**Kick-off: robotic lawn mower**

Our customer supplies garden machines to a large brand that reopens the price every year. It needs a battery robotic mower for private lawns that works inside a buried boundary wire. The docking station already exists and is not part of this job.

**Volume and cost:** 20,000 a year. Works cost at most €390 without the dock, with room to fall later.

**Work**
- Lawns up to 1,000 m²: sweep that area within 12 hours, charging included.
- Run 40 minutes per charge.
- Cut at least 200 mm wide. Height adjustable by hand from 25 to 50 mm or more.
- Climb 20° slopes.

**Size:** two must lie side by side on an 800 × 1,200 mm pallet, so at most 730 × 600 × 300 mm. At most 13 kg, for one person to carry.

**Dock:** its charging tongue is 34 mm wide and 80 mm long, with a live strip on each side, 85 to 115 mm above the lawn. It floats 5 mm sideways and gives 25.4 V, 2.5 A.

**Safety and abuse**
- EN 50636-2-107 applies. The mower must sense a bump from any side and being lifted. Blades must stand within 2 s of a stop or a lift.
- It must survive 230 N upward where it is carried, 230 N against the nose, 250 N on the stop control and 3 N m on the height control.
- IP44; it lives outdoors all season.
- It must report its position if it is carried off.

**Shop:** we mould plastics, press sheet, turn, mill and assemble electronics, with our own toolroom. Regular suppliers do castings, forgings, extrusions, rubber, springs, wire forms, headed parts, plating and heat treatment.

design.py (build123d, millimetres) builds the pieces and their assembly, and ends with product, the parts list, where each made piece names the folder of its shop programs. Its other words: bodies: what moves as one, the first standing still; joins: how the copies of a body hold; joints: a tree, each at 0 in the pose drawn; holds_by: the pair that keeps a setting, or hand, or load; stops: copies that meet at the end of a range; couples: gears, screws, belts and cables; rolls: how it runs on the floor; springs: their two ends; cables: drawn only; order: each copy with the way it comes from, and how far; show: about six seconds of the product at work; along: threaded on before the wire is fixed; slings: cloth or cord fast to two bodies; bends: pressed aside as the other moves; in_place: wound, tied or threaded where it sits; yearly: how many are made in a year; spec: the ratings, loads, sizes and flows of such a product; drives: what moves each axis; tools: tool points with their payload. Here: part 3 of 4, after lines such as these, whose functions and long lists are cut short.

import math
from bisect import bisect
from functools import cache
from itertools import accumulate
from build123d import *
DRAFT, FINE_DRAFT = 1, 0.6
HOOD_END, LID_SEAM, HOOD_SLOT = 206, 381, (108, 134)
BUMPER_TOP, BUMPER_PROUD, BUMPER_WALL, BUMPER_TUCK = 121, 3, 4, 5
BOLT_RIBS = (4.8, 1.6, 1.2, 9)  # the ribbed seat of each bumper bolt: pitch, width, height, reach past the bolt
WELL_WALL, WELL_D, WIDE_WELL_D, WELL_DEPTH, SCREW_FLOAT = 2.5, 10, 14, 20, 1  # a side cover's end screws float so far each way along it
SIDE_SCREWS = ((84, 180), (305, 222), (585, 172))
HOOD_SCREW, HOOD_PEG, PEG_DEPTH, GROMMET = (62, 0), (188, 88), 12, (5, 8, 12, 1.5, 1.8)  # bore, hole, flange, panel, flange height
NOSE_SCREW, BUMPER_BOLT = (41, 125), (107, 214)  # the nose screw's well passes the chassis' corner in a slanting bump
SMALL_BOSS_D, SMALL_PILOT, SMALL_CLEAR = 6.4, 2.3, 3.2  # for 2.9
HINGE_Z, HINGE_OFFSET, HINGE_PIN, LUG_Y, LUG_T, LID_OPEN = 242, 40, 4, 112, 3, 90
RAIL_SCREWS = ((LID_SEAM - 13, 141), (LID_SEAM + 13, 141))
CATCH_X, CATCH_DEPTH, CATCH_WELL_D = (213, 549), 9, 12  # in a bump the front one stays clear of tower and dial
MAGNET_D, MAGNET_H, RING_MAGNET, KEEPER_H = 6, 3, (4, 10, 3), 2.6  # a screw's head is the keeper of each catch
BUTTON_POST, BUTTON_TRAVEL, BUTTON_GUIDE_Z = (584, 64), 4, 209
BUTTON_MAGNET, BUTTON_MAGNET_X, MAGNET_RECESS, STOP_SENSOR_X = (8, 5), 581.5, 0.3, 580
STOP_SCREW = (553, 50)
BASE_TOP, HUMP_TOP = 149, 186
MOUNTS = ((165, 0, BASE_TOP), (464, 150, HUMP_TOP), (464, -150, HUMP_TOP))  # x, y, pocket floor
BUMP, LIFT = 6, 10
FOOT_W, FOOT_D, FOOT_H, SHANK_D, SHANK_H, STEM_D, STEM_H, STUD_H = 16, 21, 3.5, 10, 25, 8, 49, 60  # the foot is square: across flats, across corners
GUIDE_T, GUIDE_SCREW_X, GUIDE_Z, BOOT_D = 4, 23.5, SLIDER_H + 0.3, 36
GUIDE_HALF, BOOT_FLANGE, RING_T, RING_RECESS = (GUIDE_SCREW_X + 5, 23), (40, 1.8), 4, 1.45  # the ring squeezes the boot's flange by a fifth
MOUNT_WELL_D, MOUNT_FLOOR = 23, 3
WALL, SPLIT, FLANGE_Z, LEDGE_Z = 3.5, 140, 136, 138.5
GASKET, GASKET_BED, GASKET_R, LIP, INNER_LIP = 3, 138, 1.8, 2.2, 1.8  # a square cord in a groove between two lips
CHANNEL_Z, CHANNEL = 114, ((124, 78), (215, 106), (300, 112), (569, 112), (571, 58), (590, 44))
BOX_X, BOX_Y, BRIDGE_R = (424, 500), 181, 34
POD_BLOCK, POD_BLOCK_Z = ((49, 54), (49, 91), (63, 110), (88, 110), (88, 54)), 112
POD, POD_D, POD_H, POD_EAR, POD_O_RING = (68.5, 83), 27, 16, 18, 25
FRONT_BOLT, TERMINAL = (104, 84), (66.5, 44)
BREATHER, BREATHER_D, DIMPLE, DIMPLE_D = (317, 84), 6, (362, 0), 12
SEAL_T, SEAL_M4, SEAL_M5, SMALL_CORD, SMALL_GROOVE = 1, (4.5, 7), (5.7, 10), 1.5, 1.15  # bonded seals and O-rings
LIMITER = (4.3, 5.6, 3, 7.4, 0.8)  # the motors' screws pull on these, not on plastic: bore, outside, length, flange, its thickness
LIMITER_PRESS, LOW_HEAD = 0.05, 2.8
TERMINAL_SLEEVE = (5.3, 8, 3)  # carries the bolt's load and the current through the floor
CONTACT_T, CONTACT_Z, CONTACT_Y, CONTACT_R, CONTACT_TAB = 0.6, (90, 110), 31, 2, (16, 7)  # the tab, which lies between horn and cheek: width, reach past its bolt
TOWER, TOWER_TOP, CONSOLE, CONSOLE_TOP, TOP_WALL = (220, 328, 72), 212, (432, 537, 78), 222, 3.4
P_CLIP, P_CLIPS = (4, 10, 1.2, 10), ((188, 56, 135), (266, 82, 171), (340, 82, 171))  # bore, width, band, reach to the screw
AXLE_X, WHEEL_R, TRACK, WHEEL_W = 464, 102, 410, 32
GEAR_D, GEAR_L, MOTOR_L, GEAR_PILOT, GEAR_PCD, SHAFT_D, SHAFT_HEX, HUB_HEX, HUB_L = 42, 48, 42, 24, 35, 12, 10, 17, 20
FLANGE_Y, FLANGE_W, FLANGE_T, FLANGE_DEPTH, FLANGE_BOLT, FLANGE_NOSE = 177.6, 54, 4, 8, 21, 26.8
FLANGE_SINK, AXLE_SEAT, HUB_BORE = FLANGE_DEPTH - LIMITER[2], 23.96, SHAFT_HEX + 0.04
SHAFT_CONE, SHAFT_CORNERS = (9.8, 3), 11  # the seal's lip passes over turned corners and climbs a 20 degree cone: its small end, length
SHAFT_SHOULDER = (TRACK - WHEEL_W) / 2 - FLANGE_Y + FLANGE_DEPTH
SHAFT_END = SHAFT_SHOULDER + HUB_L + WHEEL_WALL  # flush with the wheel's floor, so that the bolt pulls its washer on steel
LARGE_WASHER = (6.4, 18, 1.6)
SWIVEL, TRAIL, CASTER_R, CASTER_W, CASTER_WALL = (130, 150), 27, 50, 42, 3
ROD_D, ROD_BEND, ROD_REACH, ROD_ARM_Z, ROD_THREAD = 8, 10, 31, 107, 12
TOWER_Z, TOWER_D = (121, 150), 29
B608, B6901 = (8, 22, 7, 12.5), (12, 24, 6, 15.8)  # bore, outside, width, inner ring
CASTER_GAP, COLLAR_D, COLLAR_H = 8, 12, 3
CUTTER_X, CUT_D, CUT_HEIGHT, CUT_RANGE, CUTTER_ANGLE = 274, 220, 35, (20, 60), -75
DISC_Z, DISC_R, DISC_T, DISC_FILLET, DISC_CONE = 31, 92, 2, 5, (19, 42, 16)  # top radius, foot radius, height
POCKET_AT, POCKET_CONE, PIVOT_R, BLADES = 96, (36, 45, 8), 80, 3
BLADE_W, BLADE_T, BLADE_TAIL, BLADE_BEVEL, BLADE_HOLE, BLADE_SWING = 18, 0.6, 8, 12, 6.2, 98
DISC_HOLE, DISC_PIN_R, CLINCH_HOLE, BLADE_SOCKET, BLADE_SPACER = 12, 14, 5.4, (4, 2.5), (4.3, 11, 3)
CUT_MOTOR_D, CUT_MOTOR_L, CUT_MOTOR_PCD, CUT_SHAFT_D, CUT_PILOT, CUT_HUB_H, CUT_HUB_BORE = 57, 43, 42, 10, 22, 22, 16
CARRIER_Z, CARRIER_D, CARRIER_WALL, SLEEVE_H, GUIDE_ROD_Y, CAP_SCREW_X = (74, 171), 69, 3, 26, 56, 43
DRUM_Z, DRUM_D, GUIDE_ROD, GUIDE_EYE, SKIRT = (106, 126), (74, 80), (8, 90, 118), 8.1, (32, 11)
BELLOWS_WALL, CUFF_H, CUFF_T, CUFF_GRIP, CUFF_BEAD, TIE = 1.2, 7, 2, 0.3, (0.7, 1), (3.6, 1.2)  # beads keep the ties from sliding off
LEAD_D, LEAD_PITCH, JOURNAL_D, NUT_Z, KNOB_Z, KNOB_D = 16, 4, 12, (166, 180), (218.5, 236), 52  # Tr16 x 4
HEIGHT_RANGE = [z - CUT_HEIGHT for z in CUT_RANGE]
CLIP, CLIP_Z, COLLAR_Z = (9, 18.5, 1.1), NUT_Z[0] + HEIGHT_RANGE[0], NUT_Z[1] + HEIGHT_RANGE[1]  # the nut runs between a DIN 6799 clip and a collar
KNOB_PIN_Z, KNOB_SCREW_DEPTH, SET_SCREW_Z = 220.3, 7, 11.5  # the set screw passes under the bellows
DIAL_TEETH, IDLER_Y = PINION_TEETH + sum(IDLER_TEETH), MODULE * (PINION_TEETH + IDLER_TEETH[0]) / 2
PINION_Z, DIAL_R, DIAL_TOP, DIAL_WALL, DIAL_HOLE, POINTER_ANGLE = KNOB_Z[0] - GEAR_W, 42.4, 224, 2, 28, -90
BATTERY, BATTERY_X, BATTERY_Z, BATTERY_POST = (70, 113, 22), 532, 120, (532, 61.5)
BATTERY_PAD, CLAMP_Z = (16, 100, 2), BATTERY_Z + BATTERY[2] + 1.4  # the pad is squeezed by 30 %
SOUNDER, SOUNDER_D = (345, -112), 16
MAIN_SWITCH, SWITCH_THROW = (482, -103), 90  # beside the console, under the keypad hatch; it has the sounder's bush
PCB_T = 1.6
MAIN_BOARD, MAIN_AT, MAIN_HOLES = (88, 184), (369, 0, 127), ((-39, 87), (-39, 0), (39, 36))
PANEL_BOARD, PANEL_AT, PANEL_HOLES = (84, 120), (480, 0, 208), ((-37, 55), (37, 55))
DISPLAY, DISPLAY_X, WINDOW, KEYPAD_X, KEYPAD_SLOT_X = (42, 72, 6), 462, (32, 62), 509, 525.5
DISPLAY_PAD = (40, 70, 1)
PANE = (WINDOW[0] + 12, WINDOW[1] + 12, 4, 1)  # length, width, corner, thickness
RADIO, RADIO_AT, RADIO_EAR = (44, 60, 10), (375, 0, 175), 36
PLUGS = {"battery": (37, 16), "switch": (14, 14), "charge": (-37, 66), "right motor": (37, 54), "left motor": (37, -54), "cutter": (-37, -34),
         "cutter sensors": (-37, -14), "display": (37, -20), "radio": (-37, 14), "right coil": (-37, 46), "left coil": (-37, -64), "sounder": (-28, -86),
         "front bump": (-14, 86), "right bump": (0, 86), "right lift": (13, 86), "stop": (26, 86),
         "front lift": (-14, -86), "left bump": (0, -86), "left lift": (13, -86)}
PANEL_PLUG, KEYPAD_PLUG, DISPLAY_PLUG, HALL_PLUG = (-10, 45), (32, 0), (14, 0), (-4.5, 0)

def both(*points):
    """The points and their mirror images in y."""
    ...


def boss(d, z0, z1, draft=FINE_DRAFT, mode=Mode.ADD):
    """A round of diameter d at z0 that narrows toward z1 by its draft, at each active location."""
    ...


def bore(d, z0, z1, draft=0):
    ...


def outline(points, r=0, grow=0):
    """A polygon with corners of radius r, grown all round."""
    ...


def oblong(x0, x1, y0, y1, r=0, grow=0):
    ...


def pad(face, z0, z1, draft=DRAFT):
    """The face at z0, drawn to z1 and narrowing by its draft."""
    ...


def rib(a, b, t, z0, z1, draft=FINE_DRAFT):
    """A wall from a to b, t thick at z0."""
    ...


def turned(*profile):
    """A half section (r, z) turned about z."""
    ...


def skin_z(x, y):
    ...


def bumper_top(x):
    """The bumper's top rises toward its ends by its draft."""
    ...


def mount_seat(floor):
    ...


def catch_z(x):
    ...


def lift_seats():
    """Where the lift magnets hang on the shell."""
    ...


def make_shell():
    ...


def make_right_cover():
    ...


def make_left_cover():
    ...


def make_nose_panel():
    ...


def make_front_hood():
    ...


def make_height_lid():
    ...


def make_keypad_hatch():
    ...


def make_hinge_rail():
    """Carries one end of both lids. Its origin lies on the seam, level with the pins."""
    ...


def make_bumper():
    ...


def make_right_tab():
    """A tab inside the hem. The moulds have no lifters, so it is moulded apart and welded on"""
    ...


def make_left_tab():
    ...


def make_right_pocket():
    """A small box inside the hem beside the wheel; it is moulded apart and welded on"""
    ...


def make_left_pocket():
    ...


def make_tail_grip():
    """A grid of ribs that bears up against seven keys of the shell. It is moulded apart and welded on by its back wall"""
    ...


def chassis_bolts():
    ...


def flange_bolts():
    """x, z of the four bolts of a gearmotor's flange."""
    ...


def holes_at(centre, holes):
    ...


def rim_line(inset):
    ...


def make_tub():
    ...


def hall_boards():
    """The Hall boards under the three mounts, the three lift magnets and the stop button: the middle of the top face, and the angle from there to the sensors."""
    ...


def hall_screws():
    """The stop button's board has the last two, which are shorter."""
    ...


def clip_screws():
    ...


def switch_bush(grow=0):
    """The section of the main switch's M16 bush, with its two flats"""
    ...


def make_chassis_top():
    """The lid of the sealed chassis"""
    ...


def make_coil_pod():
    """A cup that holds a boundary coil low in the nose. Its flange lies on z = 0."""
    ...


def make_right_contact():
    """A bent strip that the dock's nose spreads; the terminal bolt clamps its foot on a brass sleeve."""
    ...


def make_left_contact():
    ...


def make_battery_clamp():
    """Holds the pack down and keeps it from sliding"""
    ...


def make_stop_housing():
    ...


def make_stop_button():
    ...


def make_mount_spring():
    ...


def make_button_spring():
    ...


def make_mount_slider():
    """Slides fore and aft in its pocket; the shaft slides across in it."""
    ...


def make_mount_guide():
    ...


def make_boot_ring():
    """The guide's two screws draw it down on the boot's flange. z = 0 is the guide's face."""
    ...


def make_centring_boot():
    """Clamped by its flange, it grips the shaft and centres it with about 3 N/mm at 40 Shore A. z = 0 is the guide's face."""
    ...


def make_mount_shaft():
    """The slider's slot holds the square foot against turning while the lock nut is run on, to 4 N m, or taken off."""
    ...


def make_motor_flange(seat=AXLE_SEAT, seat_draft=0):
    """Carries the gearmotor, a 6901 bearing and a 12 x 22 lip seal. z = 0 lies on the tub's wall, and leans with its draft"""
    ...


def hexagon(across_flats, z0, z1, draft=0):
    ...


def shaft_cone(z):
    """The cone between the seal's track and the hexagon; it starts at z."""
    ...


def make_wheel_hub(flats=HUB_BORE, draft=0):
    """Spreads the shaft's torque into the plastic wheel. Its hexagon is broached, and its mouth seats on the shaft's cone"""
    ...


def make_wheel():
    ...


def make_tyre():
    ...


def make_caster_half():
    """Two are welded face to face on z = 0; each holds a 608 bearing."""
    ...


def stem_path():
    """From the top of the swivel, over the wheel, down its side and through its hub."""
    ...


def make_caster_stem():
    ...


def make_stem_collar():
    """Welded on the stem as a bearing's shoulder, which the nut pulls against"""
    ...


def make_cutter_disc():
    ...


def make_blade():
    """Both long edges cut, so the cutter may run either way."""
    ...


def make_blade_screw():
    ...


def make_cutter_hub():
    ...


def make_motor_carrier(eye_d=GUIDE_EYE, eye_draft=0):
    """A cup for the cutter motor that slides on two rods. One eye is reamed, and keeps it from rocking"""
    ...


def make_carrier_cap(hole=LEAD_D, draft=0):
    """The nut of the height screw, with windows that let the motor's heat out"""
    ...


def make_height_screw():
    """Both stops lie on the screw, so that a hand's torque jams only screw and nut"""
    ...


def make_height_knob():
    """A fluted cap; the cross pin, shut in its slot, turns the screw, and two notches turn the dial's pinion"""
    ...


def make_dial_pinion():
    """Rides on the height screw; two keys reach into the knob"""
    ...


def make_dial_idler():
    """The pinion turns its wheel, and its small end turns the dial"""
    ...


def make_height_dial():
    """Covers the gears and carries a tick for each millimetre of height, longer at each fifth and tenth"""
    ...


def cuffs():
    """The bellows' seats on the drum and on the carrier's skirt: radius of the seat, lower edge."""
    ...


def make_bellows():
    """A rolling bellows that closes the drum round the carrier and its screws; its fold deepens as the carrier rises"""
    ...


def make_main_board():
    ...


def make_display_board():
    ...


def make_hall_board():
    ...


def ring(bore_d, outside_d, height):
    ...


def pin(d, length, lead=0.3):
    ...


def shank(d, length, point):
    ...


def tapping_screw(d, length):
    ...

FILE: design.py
def flange_bolt(d, length):
    flats, height, flange = {5: (8, 5.4, 11.8), 6: (10, 6.6, 14.2)}[d]
    with BuildPart() as bolt:
        add([shank(d, length, 0.7), hexagon(flats, 0, height), turned((0, 0), (flange / 2, 0), (flange / 2, 1), (flats / 2, 1.9), (0, 1.9))])
    return bolt.part


def socket_screw(length, head_d=7, head_h=4):
    """M4; a set screw has no head."""
    with BuildPart() as screw:
        add(shank(4, length, 0.5))
        if head_h:
            boss(head_d, 0, head_h, 0)
        add(hexagon(3 if head_h else 2, head_h, head_h - 2.2), mode=Mode.SUBTRACT)
    return screw.part


def nut(d, flats, height, overall=None):
    with BuildPart() as part:
        add(hexagon(flats, 0, height))
        if overall:
            boss(0.94 * flats, height, overall, 20)
        bore(d, 0, overall or height)
    return part.part


def limiter():
    """z = 0 is the underside of its flange."""
    inside, outside_d, length, flange, t = LIMITER
    with BuildPart() as part:
        boss(outside_d, 0, -length, 0)
        boss(flange, 0, t, 0)
        bore(inside, -length, t)
    return part.part


def gasket_cord():
    """Closed-cell sponge, squeezed by a third."""
    with BuildPart() as cord:
        extrude(rim_line(LIP) - rim_line(LIP + GASKET), GASKET)
    return cord.part


def cable_tie(d):
    """Closed round a cuff of diameter d, with its tail cut off; z = 0 is the strap's middle."""
    width, t = TIE
    with BuildPart() as tie:
        boss(d + 2 * t, -width / 2, width / 2, 0)
        with Locations((d / 2 + 3, 0)):
            Box(4.4, 6.4, 5)
        bore(d, -3, 3)
    return tie.part


def p_clip():
    """The lead runs along y; the legs lie on z = 0 and reach toward +x."""
    d, width, t, reach = P_CLIP
    with BuildPart() as clip:
        with BuildSketch(Plane.XZ):
            with Locations((0, d / 2 + t)):
                Circle(d / 2 + t)
            Rectangle(reach + width / 2, 2 * t, align=(Align.MIN, Align.MIN))
            with Locations((0, d / 2 + t)):
                Circle(d / 2, mode=Mode.SUBTRACT)
        extrude(amount=width / 2, both=True)
        with Locations((reach, 0)):
            bore(4.4, 0, 2 * t)
    return clip.part


def clinch_nut():
    with BuildPart() as part:
        boss(7.9, 0, 2, 0)
        boss(CLINCH_HOLE, 0, -0.9, 0)
        bore(4, -1, 2)
    return part.part


def bearing_rings(bore_d, outside_d, width, inner_d):
    return ring(bore_d, inner_d, width), ring(inner_d + 0.5, outside_d, width)


def o_ring(d, cord=2):
    with BuildPart() as part:
        Torus((d + cord) / 2, cord / 2)
    return part.part


def shaft_seal():
    """12 x 22 x 7; the air side lies on z = 0."""
    with BuildPart() as seal:
        add(turned((10.65, 0), (11, 0.7), (11, 6.3), (10.65, 7), (9.6, 7), (9.6, 2), (8.1, 2), (7.75, 3), (8.5, 5.6), (7.6, 6.65), (6, 5), (7.4, 2), (6, 0.7), (7.5, 0)))
    return seal.part


def gearmotor_case():
    """z = 0 is the mounting face."""
    with BuildPart() as case:
        boss(GEAR_D, 0, -GEAR_L, 0)
        boss(GEAR_D - 1, -GEAR_L, -GEAR_L - MOTOR_L, 0)
        boss(GEAR_PILOT - 0.05, 0, 2, 0)
        bore(16.2, 2, -12)
        with PolarLocations(GEAR_PCD / 2, 4):
            bore(4, 0, -9)
    return case.part


def gearmotor_shaft():
    with BuildPart() as shaft:
        add(hexagon(SHAFT_HEX, SHAFT_SHOULDER, SHAFT_END))
        add(turned((0, SHAFT_SHOULDER), (SHAFT_CORNERS / 2, SHAFT_SHOULDER), (SHAFT_CORNERS / 2, SHAFT_END - 1), (SHAFT_CORNERS / 2 - 0.4, SHAFT_END), (0, SHAFT_END)), mode=Mode.INTERSECT)
        add(shaft_cone(SHAFT_SHOULDER))
        boss(16, -12, 2, 0)
        boss(SHAFT_D, 2, SHAFT_SHOULDER, 0)
        bore(6, SHAFT_END, SHAFT_END - 17)
    return shaft.part


def cutter_motor_case():
    """z = 0 is the mounting face; the shaft points down."""
    with BuildPart() as case:
        boss(CUT_MOTOR_D, 0, CUT_MOTOR_L, 0)
        chamfer(case.edges().filter_by(GeomType.CIRCLE), 1.5)
        boss(CUT_PILOT, 0, -2, 0)
        bore(CUT_SHAFT_D + 0.1, -2, 15)
        with PolarLocations(CUT_MOTOR_PCD / 2, 4, 45):
            bore(4, 0, 9)
    return case.part


def cutter_motor_shaft():
    end = DISC_Z + DISC_CONE[2] + DISC_T + CUT_HUB_H - CUT_HUB_BORE - CARRIER_Z[0] - CARRIER_WALL
    with BuildPart() as shaft:
        boss(CUT_SHAFT_D, 15, end, 0)
        add(pad(oblong(CUT_SHAFT_D / 2 - 0.5, CUT_SHAFT_D, -5, 5), end, end + 12, 0), mode=Mode.SUBTRACT)  # the flat for the set screw
        bore(6, end, end + 14)
    return shaft.part


def battery_pack():
    """Six 18650 cells side by side in a case, with their protection board."""
    with BuildPart() as pack:
        Box(*BATTERY, align=(Align.CENTER, Align.CENTER, Align.MIN))
        fillet(pack.edges().filter_by(Axis.X), 9)
    return pack.part


def graphic_display():
    with BuildPart() as display:
        Box(*DISPLAY, align=(Align.CENTER, Align.CENTER, Align.MIN))
    return display.part


def make_display_window():
    with BuildPart() as window:
        with BuildSketch():
            RectangleRounded(*PANE[:3])
        extrude(amount=PANE[3])
    return window.part


def keypad():
    with BuildPart() as foil:
        with BuildSketch():
            RectangleRounded(42, 130, 5)
        extrude(amount=0.8)
        with BuildSketch(Plane.XY.offset(0.8)):
            with GridLocations(18, 20, 2, 6):
                RectangleRounded(12, 14, 3)
        extrude(amount=0.5)
    return foil.part


def radio_module():
    """Its ears' top face lies on z = 0."""
    with BuildPart() as module:
        Box(*RADIO)
        with BuildSketch():
            SlotCenterToCenter(2 * RADIO_EAR, 9, rotation=90)
            with Locations(*both((0, RADIO_EAR))):
                Circle(SMALL_CLEAR / 2, mode=Mode.SUBTRACT)
        extrude(amount=-2)
    return module.part


def breather_vent():
    """Its soft shank presses into the floor; z = 0 is the underside of its cap."""
    with BuildPart() as vent:
        add(turned((1.5, 2), (1.5, -3), (BREATHER_D / 2 - 0.3, -3), (BREATHER_D / 2 + 0.12, -2.4), (BREATHER_D / 2 + 0.12, 0), (6, 0), (6, 3), (0, 3), (0, 2)))
    return vent.part


def sounder():
    """z = 0 is the underside of its head, which holds an O-ring."""
    r = SOUNDER_D / 2
    with BuildPart() as body:
        add(turned((0, -14), (r, -14), (r, SMALL_GROOVE), (r + 2, SMALL_GROOVE), (r + 2, 0), (r + 3.5, 0), (r + 3.5, 5), (2, 5), (2, 3), (0, 3)))
    return body.part

def switch_body():
    """z = 0 is the underside of its collar, which holds an O-ring."""
    r = SOUNDER_D / 2
    with BuildPart() as body:
        add(turned((0, -26), (r - 1, -26), (r - 1, 0), (r, 0), (r, SMALL_GROOVE), (r + 2, SMALL_GROOVE), (r + 2, 0), (r + 3.5, 0), (r + 3.5, 5), (0, 5)))
        extrude(switch_bush(), amount=-14)
        bore(6.1, 5, -6)
        add([rib((-3.15, y), (3.15, y), 0.8, -25, -33, 0) for y in (-3.5, 3.5)])
    return body.part


def switch_knob():
    with BuildPart() as knob:
        boss(6, -6, 6, 0)
        boss(20, 5.2, 9, 0)
        add(rib((-10, 0), (10, 0), 6, 9, 20, 3))
    return knob.part


def grommet():
    """z = 0 is the panel's upper face."""
    inside, hole, flange, panel_t, height = GROMMET
    with BuildPart() as part:
        with Locations((0, 0, 0), (0, 0, -panel_t - height)):
            boss(flange, 0, height, 0)
        fillet(part.edges(), 0.7)
        boss(hole, -panel_t, 0, 0)
        bore(inside, -panel_t - height, height)
    return part.part


def e_clip():
    groove, outside_d, t = CLIP
    with BuildPart() as clip:
        add(ring(groove, outside_d, t))
        add(pad(outline([(0, -3.8), (0, 3.8), (-outside_d, 5), (-outside_d, -5)]), 0, t, 0), mode=Mode.SUBTRACT)
    return clip.part


def foam_pad(size):
    with BuildPart() as foam:
        Box(*size)
    return foam.part


def ring_terminal():
    with BuildPart() as lug:
        with BuildSketch():
            Circle(5)
            with Locations((6, 0)):
                Rectangle(12, 4)
            Circle(2.65, mode=Mode.SUBTRACT)
        extrude(amount=0.8)
        with Locations(Location((8, 0, 2), (0, 90, 0))):
            boss(4, 0, 7, 0)
    return lug.part


# ======================================================================== Assembly

UNDER = (180, 0, 0)  # turns a screw so that it goes in from below
SIDES = (-1, 1)  # left, right
HUB_Z, MOTOR_Z = DISC_Z + DISC_CONE[2] + DISC_T, CARRIER_Z[0] + CARRIER_WALL
COIL_Z, COIL = POD_BLOCK_Z - POD_H + 2.5, (12, 12)

if __name__ == "__main__":
    def under(x, y, z):
        return Location((x, y, z), UNDER)

    axles = [Location((AXLE_X, 0, WHEEL_R), 90 - 90 * s) * Rot(-90, 0, 0) * Rot(0, 0, 180) for s in SIDES]  # z outward, y up
    flanges, wheels = [a * Pos(0, 0, FLANGE_Y) for a in axles], [a * Pos(0, 0, TRACK / 2) for a in axles]
    swivels = [Pos(SWIVEL[0], s * SWIVEL[1], 0) for s in SIDES]
    caster_axles = [s * Location((TRAIL, 0, CASTER_R), (-90, 0, 0)) for s in swivels]
    swivel_seats = [s * Pos(0, 0, z) for s in swivels for z in (TOWER_Z[0], TOWER_Z[1] - B608[2])]
    caster_seats = [a * Pos(0, 0, z) for a in caster_axles for z in (-CASTER_GAP / 2 - B608[2], CASTER_GAP / 2)]
    lift_axis, cutter = Pos(CUTTER_X, 0, 0), Location((CUTTER_X, 0, 0), CUTTER_ANGLE)
    pivots = [cutter * Rot(0, 0, k * 360 / BLADES) * Pos(PIVOT_R, 0, 0) for k in range(BLADES)]
    mounts, pods = [Pos(*m) for m in MOUNTS], [Pos(x, y, 0) for x, y in both(POD)]
    short, small, medium, long_screw = tapping_screw(2.9, 6.5), tapping_screw(2.9, 9.5), tapping_screw(4.2, 13), tapping_screw(4.2, 16)
    bolt, m6_bolt, m4, magnet = flange_bolt(5, 16), flange_bolt(6, 16), socket_screw(10, 7, LOW_HEAD), pin(MAGNET_D, MAGNET_H, 0.2)
    seal_m4, seal_m5 = ring(*SEAL_M4, SEAL_T), ring(*SEAL_M5, SEAL_T)
    flange_seats = [Location((x, s * BOX_Y, z), (-90 * s, 0, 0)) for s in SIDES for x, z in flange_bolts()]
    gear_seats = [f * Rot(0, 0, 90 * k) * Pos(GEAR_PCD / 2, 0, -FLANGE_SINK) for f in flanges for k in range(4)]
    motor_seats = [lift_axis * Rot(0, 0, 45 + 90 * k) * under(CUT_MOTOR_PCD / 2, 0, CARRIER_Z[0]) for k in range(4)]
    on_seal, on_limiter, large_washer = Pos(0, 0, SEAL_T), Pos(0, 0, LIMITER[4]), ring(*LARGE_WASHER)
    terminals = [Pos(x, y, FLANGE_Z) for x, y in both(TERMINAL)]
    wheel_seats = [f * Pos(0, 0, SHAFT_END - FLANGE_DEPTH) for f in flanges]
    bushes = [Pos(*p, HUMP_TOP) for p in (SOUNDER, MAIN_SWITCH)]
    boot_seats = [m * Pos(0, 0, GUIDE_Z + GUIDE_T) for m in mounts]
    ties = [lift_axis * Pos(0, 0, z + (CUFF_H - BELLOWS_WALL) / 2) * cable_tie(2 * (r + CUFF_T)) for r, z in cuffs()]
    inner_608, outer_608 = bearing_rings(*B608)
    inner_6901, outer_6901 = bearing_rings(*B6901)

    def copies(shape, places):
        return [place * shape for place in places]

    assembly = Compound(children=[
        make_tub(),  # Tub-1
        Pos(0, 0, (GASKET_BED + SPLIT - GASKET) / 2) * gasket_cord(),  # Gasket-1
        make_chassis_top(),  # Chassis top-1
        *copies(seal_m5, [under(x, y, FLANGE_Z) for x, y in both(FRONT_BOLT)]),  # Chassis bolt seal
        *copies(bolt, [under(x, y, FLANGE_Z - SEAL_T * ((x, abs(y)) == FRONT_BOLT)) for x, y in chassis_bolts()]),  # Chassis bolt
        *copies(make_coil_pod(), [p * Pos(0, 0, POD_BLOCK_Z) for p in pods]),  # Coil pod
        *copies(o_ring(POD_O_RING, SMALL_CORD), [p * Pos(0, 0, POD_BLOCK_Z - SMALL_GROOVE / 2) for p in pods]),  # Pod O-ring
        *copies(pin(*COIL), [p * Pos(0, 0, COIL_Z) for p in pods]),  # Boundary coil
        *copies(small, [p * under(0, s * POD_EAR, POD_BLOCK_Z - 2.5) for p in pods for s in SIDES]),  # Pod screw
        Pos(*BREATHER, CHANNEL_Z + WALL) * breather_vent(),  # Breather-1
        make_right_contact(),  # Right contact-1
        make_left_contact(),  # Left contact-1
        *copies(ring(*TERMINAL_SLEEVE), terminals),  # Terminal sleeve
        *copies(o_ring(TERMINAL_SLEEVE[1], SMALL_CORD), [t * Pos(0, 0, SMALL_GROOVE / 2) for t in terminals]),  # Terminal O-ring
        *copies(seal_m5, [t * under(0, 0, -CONTACT_T) for t in terminals]),  # Terminal seal
        *copies(flange_bolt(5, 12), [t * under(0, 0, -CONTACT_T - SEAL_T) for t in terminals]),  # Terminal bolt
        *copies(ring_terminal(), [t * Pos(0, 0, TERMINAL_SLEEVE[2]) for t in terminals]),  # Ring terminal
        *copies(ring(5.3, 11, 1.2), [t * Pos(0, 0, TERMINAL_SLEEVE[2] + 0.8) for t in terminals]),  # Terminal washer
        *copies(nut(5, 8, 4.7), [t * Pos(0, 0, TERMINAL_SLEEVE[2] + 2) for t in terminals]),  # Terminal nut
        Pos(BATTERY_X, 0, BATTERY_Z) * battery_pack(),  # Battery-1
        Pos(BATTERY_X, 0, (BATTERY_Z + BATTERY[2] + CLAMP_Z) / 2) * foam_pad(BATTERY_PAD),  # Battery pad-1
        Pos(BATTERY_X, 0, CLAMP_Z) * make_battery_clamp(),  # Battery clamp-1
        *copies(medium, [Pos(x, y, CLAMP_Z + 2.5) for x, y in both(BATTERY_POST)]),  # Clamp screw
        Pos(MAIN_AT) * make_main_board(),  # Main board-1
        *copies(small, [Pos(x, y, MAIN_AT[2] + PCB_T) for x, y in holes_at(MAIN_AT, MAIN_HOLES)]),  # Main board screw
        Pos(PANEL_AT) * make_display_board(),  # Display board-1
        Pos(DISPLAY_X, 0, PANEL_AT[2] + PCB_T + DISPLAY_PAD[2] / 2) * foam_pad(DISPLAY_PAD),  # Display pad-1
        Pos(DISPLAY_X, 0, PANEL_AT[2] + PCB_T + DISPLAY_PAD[2]) * graphic_display(),  # Display-1
        *copies(small, [under(x, y, PANEL_AT[2]) for x, y in holes_at(PANEL_AT, PANEL_HOLES)]),  # Display board screw
        Pos(DISPLAY_X, 0, CONSOLE_TOP) * make_display_window(),  # Display window-1
        Pos(KEYPAD_X, 0, CONSOLE_TOP) * keypad(),  # Keypad-1
        Pos(RADIO_AT) * radio_module(),  # Radio module-1
        *copies(small, [under(x, y, RADIO_AT[2] - 2) for x, y in holes_at(RADIO_AT, [(0, RADIO_EAR)])]),  # Radio screw
        bushes[0] * sounder(),  # Sounder-1
        bushes[1] * switch_body(),  # Main switch-1
        bushes[1] * switch_knob(),  # Main switch knob-1
        *copies(o_ring(SOUNDER_D, SMALL_CORD), [b * Pos(0, 0, SMALL_GROOVE / 2) for b in bushes]),  # Sounder O-ring
        *copies(nut(SOUNDER_D, 19, 4), [b * under(0, 0, -TOP_WALL) for b in bushes]),  # Sounder nut
        *copies(make_hall_board(), [Location((x, y, z - PCB_T), turn) for x, y, z, turn in hall_boards()]),  # Hall board
        *copies(small, [under(x, y, z - PCB_T) for x, y, z in hall_screws()[:-2]]),  # Hall board screw
        *copies(short, [under(x, y, z - PCB_T) for x, y, z in hall_screws()[-2:]]),  # Stop board screw
        *copies(p_clip(), [Location((x, y, z), math.copysign(90, y)) * Rot(*UNDER) for x, y, z in both(*P_CLIPS)]),  # Lead clip
        *copies(medium, [under(x, y, z - 2 * P_CLIP[2]) for x, y, z in clip_screws()]),  # Clip screw

        make_stop_housing(),  # Stop housing-1
        *copies(medium, [Pos(x, y, HUMP_TOP + 3) for x, y in both(STOP_SCREW)]),  # Stop housing screw
        make_stop_button(),  # Stop button-1
        Pos(BUTTON_MAGNET_X, 0, HUMP_TOP + BUTTON_TRAVEL + MAGNET_RECESS) * pin(*BUTTON_MAGNET, 0.2),  # Button magnet-1
        *copies(make_button_spring(), [Pos(x, y, BUTTON_GUIDE_Z + 3) for x, y in both(BUTTON_POST)]),  # Button spring
        *copies(ring(5.3, 10, 1), [under(x, y, BUTTON_GUIDE_Z) for x, y in both(BUTTON_POST)]),  # Button washer
        *copies(medium, [under(x, y, BUTTON_GUIDE_Z - 1) for x, y in both(BUTTON_POST)]),  # Button screw

        *copies(make_motor_flange(), flanges),  # Motor flange
        *copies(gearmotor_case(), [f * Pos(0, 0, -FLANGE_DEPTH) for f in flanges]),  # Gearmotor
        *copies(gearmotor_shaft(), [f * Pos(0, 0, -FLANGE_DEPTH) for f in flanges]),  # Gearmotor shaft
        *copies(limiter(), gear_seats),  # Gearmotor limiter
        *copies(seal_m4, [seat * on_limiter for seat in gear_seats]),  # Gearmotor seal
        *copies(m4, [seat * on_limiter * on_seal for seat in gear_seats]),  # Gearmotor screw
        *copies(inner_6901, [f * Pos(0, 0, -B6901[2]) for f in flanges]),  # Axle bearing inner
        *copies(outer_6901, [f * Pos(0, 0, -B6901[2]) for f in flanges]),  # Axle bearing outer
        *copies(shaft_seal(), [f * under(0, 0, 10) for f in flanges]),  # Axle seal
        *copies(o_ring(46), [f * Rot(FINE_DRAFT, 0, 0) * Pos(0, 0, -0.75) for f in flanges]),  # Flange O-ring
        *copies(seal_m5, flange_seats),  # Flange bolt seal
        *copies(bolt, [seat * on_seal for seat in flange_seats]),  # Flange bolt
        *copies(make_wheel_hub(), [w * Pos(0, 0, -WHEEL_W / 2) for w in wheels]),  # Wheel hub
        *copies(make_wheel(), wheels),  # Wheel
        *copies(make_tyre(), wheels),  # Tyre
        *copies(large_washer, wheel_seats),  # Wheel washer
        *copies(m6_bolt, [seat * Pos(0, 0, LARGE_WASHER[2]) for seat in wheel_seats]),  # Wheel bolt

        *copies(make_caster_stem(), swivels),  # Caster stem
        *copies(make_stem_collar(), [*[s * Pos(0, 0, -COLLAR_H) for s in swivel_seats[::2]], *[s * Pos(0, 0, -COLLAR_H) for s in caster_seats[::2]]]),  # Stem collar
        *copies(inner_608, swivel_seats),  # Swivel bearing inner
        *copies(outer_608, swivel_seats),  # Swivel bearing outer
        *copies(ring(8.2, 12, TOWER_Z[1] - TOWER_Z[0] - 2 * B608[2]), [s * Pos(0, 0, B608[2]) for s in swivel_seats[::2]]),  # Swivel spacer
        *copies(make_caster_half(), [a * Rot(turn, 0, 0) for a in caster_axles for turn in (180, 0)]),  # Caster half
        *copies(inner_608, caster_seats),  # Caster bearing inner
        *copies(outer_608, caster_seats),  # Caster bearing outer
        *copies(ring(8.2, 12, CASTER_GAP), [s * Pos(0, 0, B608[2]) for s in caster_seats[::2]]),  # Caster spacer
        *copies(ring(8.2, 12, 1), [s * Pos(0, 0, B608[2]) for s in (*swivel_seats[1::2], *caster_seats[1::2])]),  # Stem shim
        *copies(nut(8, 13, 6.8, 9.2), [s * Pos(0, 0, B608[2] + 1) for s in (*swivel_seats[1::2], *caster_seats[1::2])]),  # Stem nut

        lift_axis * make_bellows(),  # Bellows-1
        ties[0],  # Drum tie-1
        ties[1],  # Skirt tie-1
        *copies(pin(*GUIDE_ROD[:2], 0.8), [Pos(x, y, GUIDE_ROD[2]) for x, y in both((CUTTER_X, GUIDE_ROD_Y))]),  # Guide rod
        lift_axis * make_motor_carrier(),  # Motor carrier-1
        lift_axis * make_carrier_cap(),  # Carrier cap-1
        *copies(medium, [Pos(CUTTER_X + s * CAP_SCREW_X, 0, CARRIER_Z[1] + 3) for s in SIDES]),  # Cap screw
        lift_axis * Pos(0, 0, MOTOR_Z) * cutter_motor_case(),  # Cutter motor-1
        cutter * Pos(0, 0, MOTOR_Z) * cutter_motor_shaft(),  # Cutter motor shaft-1
        lift_axis * Pos(0, 0, MOTOR_Z - SMALL_GROOVE / 2) * o_ring(CUT_PILOT, SMALL_CORD),  # Motor O-ring-1
        *copies(limiter(), motor_seats),  # Cutter motor limiter
        *copies(m4, [seat * on_limiter for seat in motor_seats]),  # Cutter motor screw
        lift_axis * make_height_screw(),  # Height screw-1
        lift_axis * Pos(0, 0, CLIP_Z - CLIP[2]) * e_clip(),  # Stop clip-1
        lift_axis * Pos(0, 0, PINION_Z - 1.6) * o_ring(JOURNAL_D),  # Knob O-ring-1
        lift_axis * make_dial_pinion(),  # Dial pinion-1
        lift_axis * Pos(0, IDLER_Y, 0) * make_dial_idler(),  # Dial idler-1
        lift_axis * make_height_dial(),  # Height dial-1
        lift_axis * Location((-10, 0, KNOB_PIN_Z), (0, 90, 0)) * pin(3, 20),  # Knob pin-1
        lift_axis * make_height_knob(),  # Height knob-1
        lift_axis * Pos(0, 0, KNOB_Z[1]) * socket_screw(8),  # Knob screw-1
        cutter * Pos(0, 0, HUB_Z) * make_cutter_hub(),  # Cutter hub-1
        cutter * Location((CUT_SHAFT_D / 2 + 5.5, 0, HUB_Z + SET_SCREW_Z), (0, 90, 0)) * socket_screw(6, 0, 0),  # Hub set screw-1
        *copies(pin(3, 6), [cutter * Pos(x, y, HUB_Z - 1) for x, y in both((0, DISC_PIN_R))]),  # Disc pin
        cutter * Pos(0, 0, DISC_Z) * make_cutter_disc(),  # Cutter disc-1
        cutter * under(0, 0, HUB_Z - DISC_T) * ring(6.4, 30, 1.5),  # Disc washer-1
        cutter * under(0, 0, HUB_Z - DISC_T - 1.5) * flange_bolt(6, 20),  # Disc bolt-1
        *copies(clinch_nut(), [p * Pos(0, 0, DISC_Z + POCKET_CONE[2] + DISC_T) for p in pivots]),  # Blade nut
        *copies(make_blade_screw(), [p * Pos(0, 0, CUT_HEIGHT) for p in pivots]),  # Blade screw
        *copies(ring(*BLADE_SPACER), [p * under(0, 0, DISC_Z + POCKET_CONE[2]) for p in pivots]),  # Blade spacer
        *copies(make_blade(), [p * Pos(0, 0, CUT_HEIGHT) for p in pivots]),  # Blade

        *copies(make_mount_slider(), mounts),  # Mount slider
        *copies(make_mount_shaft(), mounts),  # Mount shaft
        *copies(magnet, [m * Pos(0, 0, MAGNET_RECESS) for m in mounts]),  # Mount magnet
        *copies(make_mount_guide(), [m * Pos(0, 0, GUIDE_Z) for m in mounts]),  # Mount guide
        *copies(make_centring_boot(), boot_seats),  # Centring boot
        *copies(make_boot_ring(), boot_seats),  # Boot ring
        *copies(tapping_screw(2.9, 16), [seat * Pos(s * GUIDE_SCREW_X, 0, RING_T) for seat in boot_seats for s in SIDES]),  # Guide screw
        *copies(make_mount_spring(), [m * Pos(0, 0, SHANK_H + MOUNT_FLOOR) for m in mounts]),  # Mount spring
        *copies(large_washer, [m * Pos(0, 0, STEM_H) for m in mounts]),  # Spring seat
        *copies(nut(6, 10, 5.2, 7), [m * Pos(0, 0, STEM_H + LARGE_WASHER[2]) for m in mounts]),  # Mount nut

        make_shell(),  # Shell-1
        make_right_tab(),  # Right tab-1
        make_left_tab(),  # Left tab-1
        make_right_pocket(),  # Right pocket-1
        make_left_pocket(),  # Left pocket-1
        make_tail_grip(),  # Tail grip-1
        make_nose_panel(),  # Nose panel-1
        make_bumper(),  # Bumper-1
        *copies(long_screw, [under(x, y, bumper_top(x) - BUMPER_WALL) for x, y in both(NOSE_SCREW)]),  # Nose screw
        *copies(bolt, [under(x, y, bumper_top(x) - BUMPER_WALL - BOLT_RIBS[2]) for x, y in both(BUMPER_BOLT)]),  # Bumper bolt
        make_right_cover(),  # Right cover-1
        make_left_cover(),  # Left cover-1
        make_front_hood(),  # Front hood-1
        *copies(grommet(), [Pos(x, y, skin_z(x, y) - PEG_DEPTH) for x, y in both(HOOD_PEG)]),  # Hood grommet
        *copies(medium, [under(x, y, skin_z(x, y) - WELL_DEPTH - WELL_WALL) for x, y in both(*SIDE_SCREWS, HOOD_SCREW)]),  # Cover screw
        make_height_lid(),  # Height lid-1
        make_keypad_hatch(),  # Keypad hatch-1
        *copies(make_hinge_rail(), [Location((LID_SEAM, 0, HINGE_Z), turn) for turn in (0, 180)]),  # Hinge rail
        *copies(medium, [Pos(x, y, HINGE_Z + HINGE_PIN / 2 + WELL_WALL) for x, y in both(*RAIL_SCREWS)]),  # Rail screw
        *copies(magnet, [Pos(x, 0, catch_z(x)) for x in CATCH_X]),  # Lid magnet
        *copies(short, [Pos(x, 0, catch_z(x) - KEEPER_H) for x in CATCH_X]),  # Keeper screw
        *copies(ring(*RING_MAGNET), [Pos(x, y, z - RING_MAGNET[2]) for x, y, z in lift_seats()]),  # Lift magnet
        *copies(small, [under(x, y, z - RING_MAGNET[2]) for x, y, z in lift_seats()]),  # Magnet screw
    ])


# ======================================================================== The product

UP, DOWN, LEFT, RIGHT = [0, 0, 1], [0, 0, -1], [0, -1, 0], [0, 1, 0]
BLACK, DARK, WHITE = "#1c1c1d plastic", "#3a3b3d plastic", "#efece6 plastic"


def named(name, *numbers):
    """Copies of a piece by their numbers."""
    return [f"{name}-{n}" for n in numbers]


def first(name, count):
    return named(name, *range(1, count + 1))


def thread(male, d, pitch, start, end):
    return {"male": male, "d": d, "pitch": pitch, "from": list(start), "to": list(end)}


def bolt_circle(pcd, turn, depth):
    """Four M4 holes in a motor's face."""
    spots = [Vector(pcd / 2, 0).rotate(Axis.Z, turn + 90 * k) for k in range(4)]
    return [thread(False, 4, 0.7, p, p + Vector(0, 0, depth)) for p in spots]


def made(name, material, finish, **more):
    return {name: {"folder": name.lower().replace(" ", "_"), "material": material, "finish": finish, **more}}


def bought(what, *names, **more):
    return {name: {"bought": what, **more} for name in names}


def steel(what, grams, *names, **more):
    return bought(what, *names, material="steel", finish="zinc steel", grams=grams, **more)


def stainless(what, grams, *names, **more):
    return bought(what, *names, material="stainless steel", finish="stainless steel", grams=grams, **more)


def put(names, way=UP, travel=40, **more):
    return {"put": [names] if isinstance(names, str) else names, "from": way, "travel": travel, **more}


def start(name):
    return {"put": [name]}


def group(name, steps, way=UP, travel=60, **more):
    """Built aside, then put in."""
    return [{"group": name, "steps": steps}, {"put": [f"@{name}"], **(more or {"from": way, "travel": travel})}]


def bearing(kind, n):
    return [f"{kind} bearing inner-{n}", f"{kind} bearing outer-{n}"]


def drive_steps(n, out, inward):
    reach, four = SHAFT_END - FLANGE_DEPTH + 2, range(4 * n - 3, 4 * n + 1)
    return [*group(f"drive {n}", [
        start(f"Motor flange-{n}"), put(named("Gearmotor limiter", *four), out, 20), put(bearing("Axle", n), inward, 20), put([f"Gearmotor-{n}", f"Gearmotor shaft-{n}"], inward, 60),
        put(named("Gearmotor seal", *four), out), put(named("Gearmotor screw", *four), out), put(f"Axle seal-{n}", out), put(f"Flange O-ring-{n}", out, 50)],
        path=[[0, inward[1] * reach, 0], [0, 0, 90]]), put(named("Flange bolt seal", *four), out, 25), put(named("Flange bolt", *four), out, 25)]


def running_gear_steps(n, out, inward):
    a, b = 2 * n - 1, 2 * n
    return [put(bearing("Swivel", a), DOWN, 15), put(f"Swivel spacer-{n}"), put(bearing("Swivel", b), UP, 15),
            *group(f"caster {n}", [
                start(f"Caster stem-{n}"), put(f"Stem collar-{n}", UP, 50), put(f"Stem collar-{n + 2}", RIGHT, 45),
                *group(f"caster wheel {n}", [start(f"Caster half-{a}"), put(f"Caster half-{b}", RIGHT, 10), put(bearing("Caster", a), LEFT, 25),
                                             put(f"Caster spacer-{n}", RIGHT), put(bearing("Caster", b), RIGHT, 25)], RIGHT, 50),
                put(f"Stem shim-{n + 2}", RIGHT, 15), put(f"Stem nut-{n + 2}", RIGHT, 15)], DOWN, 50),
            put(f"Stem shim-{n}", UP, 15), put(f"Stem nut-{n}", UP, 15),
            *group(f"wheel {n}", [start(f"Wheel-{n}"), put(f"Tyre-{n}", out), put(f"Wheel hub-{n}", inward, 25)], out, 30),
            put(f"Wheel washer-{n}", out, 20), put(f"Wheel bolt-{n}", out, 30)]


def lead(d, *points, finish="black rubber"):
    """A cable through points; each is x, y, z, then its direction if it is given, then its body if that is not the chassis."""
    spots = [Vector(p[:3]) for p in points]
    ways = [Vector(p[3]) if len(p) > 3 else spots[k + 1] - spots[k - 1] for k, p in enumerate(points)]
    return {"d": d, "finish": finish, "through": [[p[4] if len(p) > 4 else "chassis", list(s), list(w.normalized())] for p, s, w in zip(points, spots, ways)]}


def plug(name, dy=0):
    """The last two points of a lead that comes down into a plug of the main board."""
    x, y = MAIN_AT[0] + PLUGS[name][0], PLUGS[name][1] + dy
    return (x, y, MAIN_AT[2] + 12, DOWN), (x, y, MAIN_AT[2] + PCB_T, DOWN)


def hall_lead(k, *points):
    *middle, turn = hall_boards()[k]
    away = Vector(-1, 0).rotate(Axis.Z, turn)
    return lead(3.5, *[(*(Vector(middle) + away * reach + Vector(0, 0, 2)), tuple(away)) for reach in (-HALL_PLUG[0], 12)], *points)


def clipped(s):
    """The run through the three clips on one side, and the slack loop behind them."""
    run = [(x + dx, s * y, z - P_CLIP[0] / 2 - P_CLIP[2], (1, 0, 0)) for x, y, z in P_CLIPS for dx in (-6, 6)]
    return [*run[:2], (228, s * 72, 146), *run[2:], (380, s * 95, 170), (396, s * 117, 167), (376, s * 129, 158), (356, s * 107, 159)]


GEARMOTOR = "brushless geared motor 42 mm, 21.6 V 10.8 W, three stages 150:1, 3 N m at 26 rpm, 34 rpm unloaded, Hall sensors, hexagon shaft"
CUTTER_MOTOR = "brushless motor 57 mm, 21.6 V 28.8 W, 2300 rpm, 0.12 N m, 0.076 N m/A, 1.2 ohm, Hall sensors, sealed ball bearings"
SWITCH = "sealed rotary on-off switch, 32 V 16 A, IP67, M16 x 1 bush with two flats, two detents 90 degrees apart"
CUT_SHAFT_END = HUB_Z + CUT_HUB_H - CUT_HUB_BORE - MOTOR_Z
PIVOTS = [Vector(CUTTER_X, 0, CUT_HEIGHT) + Vector(PIVOT_R, 0).rotate(Axis.Z, CUTTER_ANGLE + k * 360 / BLADES) for k in range(BLADES)]
TERMINAL_Z = FLANGE_Z + TERMINAL_SLEEVE[2] + 2
HANDS = ((1, "left", -1), (2, "right", 1))
HEM_FITTINGS = ["Right tab-1", "Left tab-1", "Right pocket-1", "Left pocket-1", "Tail grip-1"]
LIDS = (("height lid", "Height lid-1", -1), ("hatch", "Keypad hatch-1", 1))

product = {
    "name": "Robotic lawn mower",
    "yearly": 20000,
    "pieces": {
        **made("Tub", "PP-GF30", BLACK), **made("Chassis top", "PA6-GF30", BLACK),
        **made("Coil pod", "PA6-GF30", BLACK), **made("Battery clamp", "PP-GF30", BLACK),
        **made("Right contact", "phosphor bronze", "nickel"), **made("Left contact", "phosphor bronze", "nickel"),
        **made("Main board", "FR4", "green"), **made("Display board", "FR4", "green"), **made("Hall board", "FR4", "green"),
        **made("Display window", "PC", "clear"),
        **made("Stop housing", "ASA", DARK), **made("Stop button", "ASA", "#e0261f plastic"), **made("Button spring", "stainless steel 304", "stainless steel"),
        **made("Motor flange", "PA6-GF30", BLACK), **made("Wheel hub", "zinc", "zinc"), **made("Wheel", "PP-GF30", BLACK), **made("Tyre", "TPE", "black rubber"),
        **made("Caster stem", "mild steel S235", "zinc steel", threads=[thread(True, 8, 1.25, p, Vector(p) + Vector(w) * ROD_THREAD)
                                                                        for p, w in ((stem_path()[0], DOWN), (stem_path()[-1], LEFT))]),
        **made("Stem collar", "mild steel S235", "zinc steel"), **made("Caster half", "PP", BLACK),
        **made("Bellows", "rubber EPDM", "black rubber"), **made("Motor carrier", "PA6-GF30", BLACK),
        **made("Carrier cap", "acetal (POM)", BLACK, threads=[thread(False, LEAD_D, LEAD_PITCH, (0, 0, NUT_Z[0]), (0, 0, NUT_Z[1]))]),
        **made("Height screw", "aluminium 6061-T6", "aluminium", threads=[thread(True, LEAD_D, LEAD_PITCH, (0, 0, CLIP_Z), (0, 0, COLLAR_Z - 1.5 * LEAD_PITCH))]),
        **made("Height knob", "ASA", DARK), **made("Cutter hub", "aluminium 6061-T6", "aluminium"), **made("Cutter disc", "aluminium 5754-H111", "aluminium"),
        **made("Dial pinion", "acetal (POM)", "white plastic"), **made("Dial idler", "PA6", BLACK), **made("Height dial", "ASA", "#8a8c8f plastic"),
        **made("Blade", "stainless spring steel 301", "stainless steel"), **made("Blade screw", "bolt steel 23MnB4", "zinc steel"),
        **made("Mount slider", "acetal (POM)", "white plastic"), **made("Mount shaft", "stainless steel 304", "stainless steel"),
        **made("Mount guide", "PA6-GF30", BLACK), **made("Boot ring", "PA6-GF30", BLACK),
        **made("Centring boot", "rubber EPDM", "black rubber"), **made("Mount spring", "stainless steel 304", "stainless steel"),
        **made("Shell", "PP", DARK), **made("Right tab", "PP", DARK), **made("Left tab", "PP", DARK), **made("Nose panel", "ASA", DARK),
        **made("Right pocket", "PP", DARK), **made("Left pocket", "PP", DARK), **made("Tail grip", "PP", DARK),
        **made("Bumper", "ASA", "#48494b plastic"), **made("Right cover", "ASA", WHITE), **made("Left cover", "ASA", WHITE), **made("Front hood", "ASA", WHITE),
        **made("Height lid", "ASA", WHITE), **made("Keypad hatch", "ASA", WHITE), **made("Hinge rail", "PA6-GF30", BLACK),

        **bought(GEARMOTOR, "Gearmotor", material="steel", finish="steel", grams=640, threads=bolt_circle(GEAR_PCD, 0, -8)),
        **bought(GEARMOTOR, "Gearmotor shaft", material="steel", finish="steel", grams=50, threads=[thread(False, 6, 1, (0, 0, SHAFT_END), (0, 0, SHAFT_END - 15))]),
        **bought(CUTTER_MOTOR, "Cutter motor", material="steel", finish="blackened steel", grams=470, threads=bolt_circle(CUT_MOTOR_PCD, 45, 8)),
        **bought(CUTTER_MOTOR, "Cutter motor shaft", material="steel", finish="steel", grams=20,
                 threads=[thread(False, 6, 1, (0, 0, CUT_SHAFT_END), (0, 0, CUT_SHAFT_END + 13))]),
        **bought("lithium-ion battery pack, six 18650 cells, 21.6 V 2.5 Ah 54 Wh, with protection board and thermistor", "Battery", material="ABS", finish=BLACK, grams=400),
        **bought("boundary wire coil on ferrite, 12 x 12, 100 mH", "Boundary coil", material="copper", finish=BLACK, grams=7),
        **bought("graphic LCD module 128 x 64, 3.3 V 0.1 W, with a flat tail", "Display", material="glass", finish="#8d9a86 plastic", grams=30),
        **bought("self-adhesive membrane keypad, 12 keys, with tail", "Keypad", material="PET", finish="grey plastic", grams=8),

        **bought("LTE-M, GNSS and Bluetooth module with antennas, 3.3 V 1 W", "Radio module", material="ABS", finish=BLACK, grams=40),
        **bought("crimp ring terminal 1.5 mm2, M5", "Ring terminal", material="copper", finish="tin", grams=1),
        **bought("push-in breather vent 6 mm with a waterproof membrane", "Breather", material="TPE", finish="black rubber", grams=0.5),
        **bought("BEARING 6901", "Axle bearing inner", "Axle bearing outer"),
        **bought("sealed ball bearing 608-2RS, 8 x 22 x 7", "Swivel bearing inner", "Caster bearing inner", material="steel", finish="steel", grams=3),
        **bought("sealed ball bearing 608-2RS, 8 x 22 x 7", "Swivel bearing outer", "Caster bearing outer", material="steel", finish="steel", grams=10),
        **bought("rotary shaft seal 12 x 22 x 7, type AS, nbr", "Axle seal", material="rubber", finish="black rubber", grams=4),
        **bought("ORING 46x2", "Flange O-ring"), **bought("ORING 12x2", "Knob O-ring"), **bought("ORING 25x1.5", "Pod O-ring"),
        **bought("ORING 22x1.5", "Motor O-ring"), **bought("ORING 16x1.5", "Sounder O-ring"), **bought("ORING 8x1.5", "Terminal O-ring"), **bought("DIN6799 9", "Stop clip"),
        **bought("closed-cell EPDM sponge cord 3 x 3, spliced into a ring of 1770", "Gasket", material="foam", finish="black foam", grams=5),
        **steel("bonded seal M4, 4.5 x 7 x 1, nitrile", 0.15, "Gearmotor seal"),
        **steel("bonded seal M5, 5.7 x 10 x 1, nitrile", 0.3, "Chassis bolt seal", "Flange bolt seal"),
        **stainless("bonded seal M5, 5.7 x 10 x 1, stainless steel and nitrile", 0.3, "Terminal seal"),
        **stainless("flanged compression limiter M4, 4.3 x 5.6 x 3, stainless steel", 0.4, "Gearmotor limiter", "Cutter motor limiter"),
        **bought("spacer sleeve 5.3 x 8 x 3, brass, nickel plated", "Terminal sleeve", material="brass", finish="nickel", grams=0.7),
        **bought("cable tie 3.6 x 300, black nylon", "Drum tie", material="PA6", finish=BLACK, grams=1.3, flexible=True),
        **bought("cable tie 3.6 x 150, black nylon", "Skirt tie", material="PA6", finish=BLACK, grams=0.7, flexible=True),
        **bought("nylon P-clip 4 mm, 10 wide", "Lead clip", material="PA6", finish=BLACK, grams=0.5, flexible=True),
        **steel("conical spring washer DIN 6796 M5, 5.3 x 11 x 1.2", 0.7, "Terminal washer"),
        **bought("rubber grommet for an 8 mm hole, 8 x 5, 1.5 mm panel", "Hood grommet", material="rubber", finish="black rubber", grams=0.5, flexible=True),
        **bought("self-adhesive foam pad 100 x 16 x 2", "Battery pad", material="foam", finish="black foam", grams=0.5),
        **bought("double-sided foam tape 70 x 40 x 1", "Display pad", material="foam", finish="black foam", grams=0.5),
        **bought(SWITCH, "Main switch", material="PA6", finish=BLACK, grams=14, threads=[thread(True, SOUNDER_D, 1, (0, 0, -1), (0, 0, -14))]),
        **bought(SWITCH, "Main switch knob", material="PA6", finish="#e0261f plastic", grams=3),
        **bought("panel piezo sounder, 30 V 5 mA, 90 dB, IP67, M16 x 1", "Sounder", material="ABS", finish=BLACK, grams=6,
                 threads=[thread(True, SOUNDER_D, 1, (0, 0, -1), (0, 0, -14))]),
        **steel("panel nut M16 x 1, 19 across flats", 3, "Sounder nut", threads=[thread(False, SOUNDER_D, 1, (0, 0, 0), (0, 0, 4))]),
        **bought("MAGNET 6x3", "Mount magnet", "Lid magnet"), **bought("MAGNET 8x5", "Button magnet"),
        **bought("ring magnet 10 x 4 x 3, magnetised along, neodymium", "Lift magnet", material="steel", finish="nickel", grams=1.5),
        **bought("TAPPING 2.9x9.5", "Pod screw", "Main board screw", "Display board screw", "Radio screw", "Hall board screw", "Magnet screw"),
        **bought("TAPPING 4.2x13", "Clamp screw", "Stop housing screw", "Button screw", "Cap screw", "Cover screw", "Rail screw", "Clip screw"),
        **bought("TAPPING 2.9x6.5", "Keeper screw", "Stop board screw"), **bought("TAPPING 2.9x16", "Guide screw"), **bought("TAPPING 4.2x16", "Nose screw"),
        **steel("low head socket screw M4 x 10, class 8.8, zinc plated, DIN 7984", 1.5, "Gearmotor screw", "Cutter motor screw", threads=[thread(True, 4, 0.7, (0, 0, -1.4), (0, 0, -10))]),
        **bought("ISO4762 M4x8", "Knob screw"), **bought("ISO4026 M4x6", "Hub set screw"), **bought("CLINCH M4", "Blade nut"),
        **bought("ISO7040 M8", "Stem nut"), **bought("ISO7040 M6", "Mount nut"), **bought("ISO4032 M5", "Terminal nut"), **bought("ISO7089 M5", "Button washer"),
        **bought("ISO2338 8x90", "Guide rod"), **bought("ISO2338 3x20", "Knob pin"), **bought("ISO2338 3x6", "Disc pin"),
        **steel("hex flange thread-forming screw 5 x 16 for plastics, zinc plated", 4.5, "Chassis bolt", "Flange bolt", "Bumper bolt",
                threads=[thread(True, 5, -2.2, (0, 0, 0), (0, 0, -16))]),
        **stainless("hex flange bolt M5 x 12, stainless steel A4, DIN 6921", 4.5, "Terminal bolt", threads=[thread(True, 5, 0.8, (0, 0, -1.6), (0, 0, -12))]),
        **steel("hex flange bolt M6 x 16, class 8.8, zinc plated, DIN 6921", 8, "Wheel bolt", threads=[thread(True, 6, 1, (0, 0, -2), (0, 0, -16))]),
        **steel("hex flange bolt M6 x 20, class 8.8, zinc plated, DIN 6921", 9, "Disc bolt", threads=[thread(True, 6, 1, (0, 0, -2), (0, 0, -20))]),
        **steel("mudguard washer 6.4 x 30 x 1.5", 8, "Disc washer"), **steel("large washer ISO7093 M6, 18 x 1.6", 2.8, "Spring seat", "Wheel washer"),
        **steel("spacer sleeve 8.2 x 12 x 15", 7, "Swivel spacer"), **steel("spacer sleeve 8.2 x 12 x 8", 4, "Caster spacer"), **steel("shim ring 8.2 x 12 x 1", 0.5, "Stem shim"),
        **steel("spacer sleeve 4.3 x 11 x 3", 1.9, "Blade spacer"),
    },
    "bodies": {
        "chassis": ["Tub-1"],
        **{f"{hand} wheel": [f"{p}-{n}" for p in ("Wheel", "Tyre", "Wheel hub", "Wheel washer", "Wheel bolt", "Gearmotor shaft", "Axle bearing inner")] for n, hand, _ in HANDS},
        **{f"{hand} stem": [f"Caster stem-{n}", f"Swivel spacer-{n}", f"Caster spacer-{n}", *[c for p in ("Stem collar", "Stem shim", "Stem nut") for c in named(p, n, n + 2)],
                            *[c for p in ("Swivel", "Caster") for c in named(f"{p} bearing inner", 2 * n - 1, 2 * n)]] for n, hand, _ in HANDS},
        **{f"{hand} caster": [c for p in ("Caster half", "Caster bearing outer") for c in named(p, 2 * n - 1, 2 * n)] for n, hand, _ in HANDS},
        "knob": ["Height screw-1", "Height knob-1", "Knob pin-1", "Knob screw-1", "Stop clip-1", "Dial pinion-1"],
        "idler": ["Dial idler-1"],
        "dial": ["Height dial-1"],
        "switch knob": ["Main switch knob-1"],
        "carrier": ["Motor carrier-1", "Carrier cap-1", "Cutter motor-1", "Motor O-ring-1", *first("Cap screw", 2), *first("Cutter motor limiter", 4), *first("Cutter motor screw", 4), "Skirt tie-1"],
        "cutter": ["Cutter disc-1", "Cutter hub-1", "Cutter motor shaft-1", "Hub set screw-1", "Disc washer-1", "Disc bolt-1", *first("Disc pin", 2),
                   *first("Blade nut", BLADES), *first("Blade screw", BLADES), *first("Blade spacer", BLADES)],
        **{f"blade {n}": [f"Blade-{n}"] for n in range(1, BLADES + 1)},
        "stop button": ["Stop button-1", "Button magnet-1", *first("Button washer", 2), *first("Button screw", 2)],
        "sliders": first("Mount slider", 3),
        "shafts": [c for p in ("Mount shaft", "Mount magnet", "Spring seat", "Mount nut") for c in first(p, 3)],
        "shell": ["Shell-1", *HEM_FITTINGS, "Nose panel-1", "Bumper-1", "Right cover-1", "Left cover-1", "Front hood-1", *first("Nose screw", 2),
                  *first("Bumper bolt", 2), *first("Cover screw", 7), *first("Hinge rail", 2), *first("Rail screw", 4), *first("Keeper screw", 2),
                  *first("Lift magnet", 3), *first("Magnet screw", 3), *first("Hood grommet", 2), *first("Mount spring", 3)],
        "height lid": ["Height lid-1", "Lid magnet-1"],
        "hatch": ["Keypad hatch-1", "Lid magnet-2"],
    },
    "joins": [
        *[[f"{a}-{n}", f"{b}-{n}", how] for n in (1, 2) for a, b, how in (
            ("Boundary coil", "Coil pod", "glue"), ("Axle bearing outer", "Motor flange", "press"), ("Axle seal", "Motor flange", "press"),
            ("Axle bearing inner", "Gearmotor shaft", "press"), ("Tyre", "Wheel", "overmould"), ("Wheel hub", "Wheel", "press"), ("Stem collar", "Caster stem", "weld"))],
        *[[f"Gearmotor limiter-{k}", f"Motor flange-{(k + 3) // 4}", "press"] for k in range(1, 9)],
        *[[c, "Motor carrier-1", "press"] for c in first("Cutter motor limiter", 4)],
        *[["Bellows-1", c, "press"] for c in ("Tub-1", "Motor carrier-1")], *[[c, "Bellows-1", "tie"] for c in ("Drum tie-1", "Skirt tie-1")],
        *[[f"Stem collar-{n + 2}", f"Caster stem-{n}", "weld"] for n in (1, 2)],
        *[[f"Caster half-{n}", f"Caster half-{n + 1}", "weld"] for n in (1, 3)],
        *[[f"Caster bearing outer-{n}", f"Caster half-{n}", "press"] for n in range(1, 5)],
        *[[c, "Tub-1", "press"] for c in (*first("Swivel bearing outer", 4), *first("Guide rod", 2), "Breather-1")],
        *[[f"Mount magnet-{n}", f"Mount shaft-{n}", "glue"] for n in (1, 2, 3)],
        *[[c, "Cutter disc-1", "press"] for c in first("Blade nut", BLADES)], *[[c, "Cutter hub-1", "press"] for c in first("Disc pin", 2)],
        *[[c, other, how] for c in first("Hood grommet", 2) for other, how in (("Shell-1", "snap"), ("Front hood-1", "press"))],
        *[[c, "Shell-1", "weld"] for c in HEM_FITTINGS],
        ["Lid magnet-1", "Height lid-1", "glue"], ["Lid magnet-2", "Keypad hatch-1", "glue"], ["Button magnet-1", "Stop button-1", "glue"],
        ["Battery pad-1", "Battery-1", "glue"], ["Display-1", "Display pad-1", "glue"], ["Display pad-1", "Display board-1", "glue"],
        ["Keypad-1", "Chassis top-1", "glue"], ["Display window-1", "Chassis top-1", "glue"],
    ],
    "joints": [
        *[j for _, hand, s in HANDS for j in (
            {"name": f"{hand} wheel", "type": "hinge", "on": "chassis", "moves": f"{hand} wheel", "at": [AXLE_X, s * TRACK / 2, WHEEL_R], "axis": LEFT},
            {"name": f"{hand} swivel", "type": "hinge", "on": "chassis", "moves": f"{hand} stem", "at": [SWIVEL[0], s * SWIVEL[1], FLANGE_Z], "axis": UP},
            {"name": f"{hand} caster", "type": "hinge", "on": f"{hand} stem", "moves": f"{hand} caster", "at": [SWIVEL[0] + TRAIL, s * SWIVEL[1], CASTER_R], "axis": LEFT})],
        {"name": "knob", "type": "hinge", "on": "chassis", "moves": "knob", "at": [CUTTER_X, 0, KNOB_Z[0]], "axis": DOWN, "range": [z * 360 / LEAD_PITCH for z in HEIGHT_RANGE],
         "holds_by": ["Knob O-ring-1", "Height screw-1"]},
        {"name": "idler", "type": "hinge", "on": "chassis", "moves": "idler", "at": [CUTTER_X, IDLER_Y, KNOB_Z[0]], "axis": DOWN},
        {"name": "dial", "type": "hinge", "on": "chassis", "moves": "dial", "at": [CUTTER_X, 0, TOWER_TOP], "axis": DOWN},
        {"name": "main switch", "type": "hinge", "on": "chassis", "moves": "switch knob", "at": [*MAIN_SWITCH, HUMP_TOP], "axis": DOWN, "range": [0, SWITCH_THROW],
         "holds_by": ["Main switch-1", "Main switch knob-1"]},
        {"name": "cutting height", "type": "slide", "on": "chassis", "moves": "carrier", "at": [CUTTER_X, 0, CARRIER_Z[1]], "axis": UP, "range": HEIGHT_RANGE},
        {"name": "cutter", "type": "hinge", "on": "carrier", "moves": "cutter", "at": [CUTTER_X, 0, MOTOR_Z], "axis": UP},
        *[{"name": f"blade {k + 1}", "type": "hinge", "on": "cutter", "moves": f"blade {k + 1}", "at": list(p), "axis": UP,
           "range": [-BLADE_SWING, BLADE_SWING], "holds_by": "load"} for k, p in enumerate(PIVOTS)],
        {"name": "stop", "type": "slide", "on": "chassis", "moves": "stop button", "at": [BUTTON_POST[0], 0, BUTTON_GUIDE_Z], "axis": DOWN, "range": [0, BUTTON_TRAVEL]},
        {"name": "bump", "type": "slide", "on": "chassis", "moves": "sliders", "at": list(MOUNTS[0]), "axis": [1, 0, 0], "range": [-BUMP, BUMP]},
        {"name": "side bump", "type": "slide", "on": "sliders", "moves": "shafts", "at": list(MOUNTS[0]), "axis": RIGHT, "range": [-BUMP, BUMP]},
        {"name": "lift", "type": "slide", "on": "shafts", "moves": "shell", "at": [*MOUNTS[0][:2], mount_seat(BASE_TOP)], "axis": UP, "range": [0, LIFT]},
        *[{"name": name, "type": "hinge", "on": "shell", "moves": name, "at": [LID_SEAM + way * HINGE_OFFSET, 0, HINGE_Z], "axis": [0, -way, 0],
           "range": [0, LID_OPEN], "holds_by": "hand"} for name, _, way in LIDS],
    ],
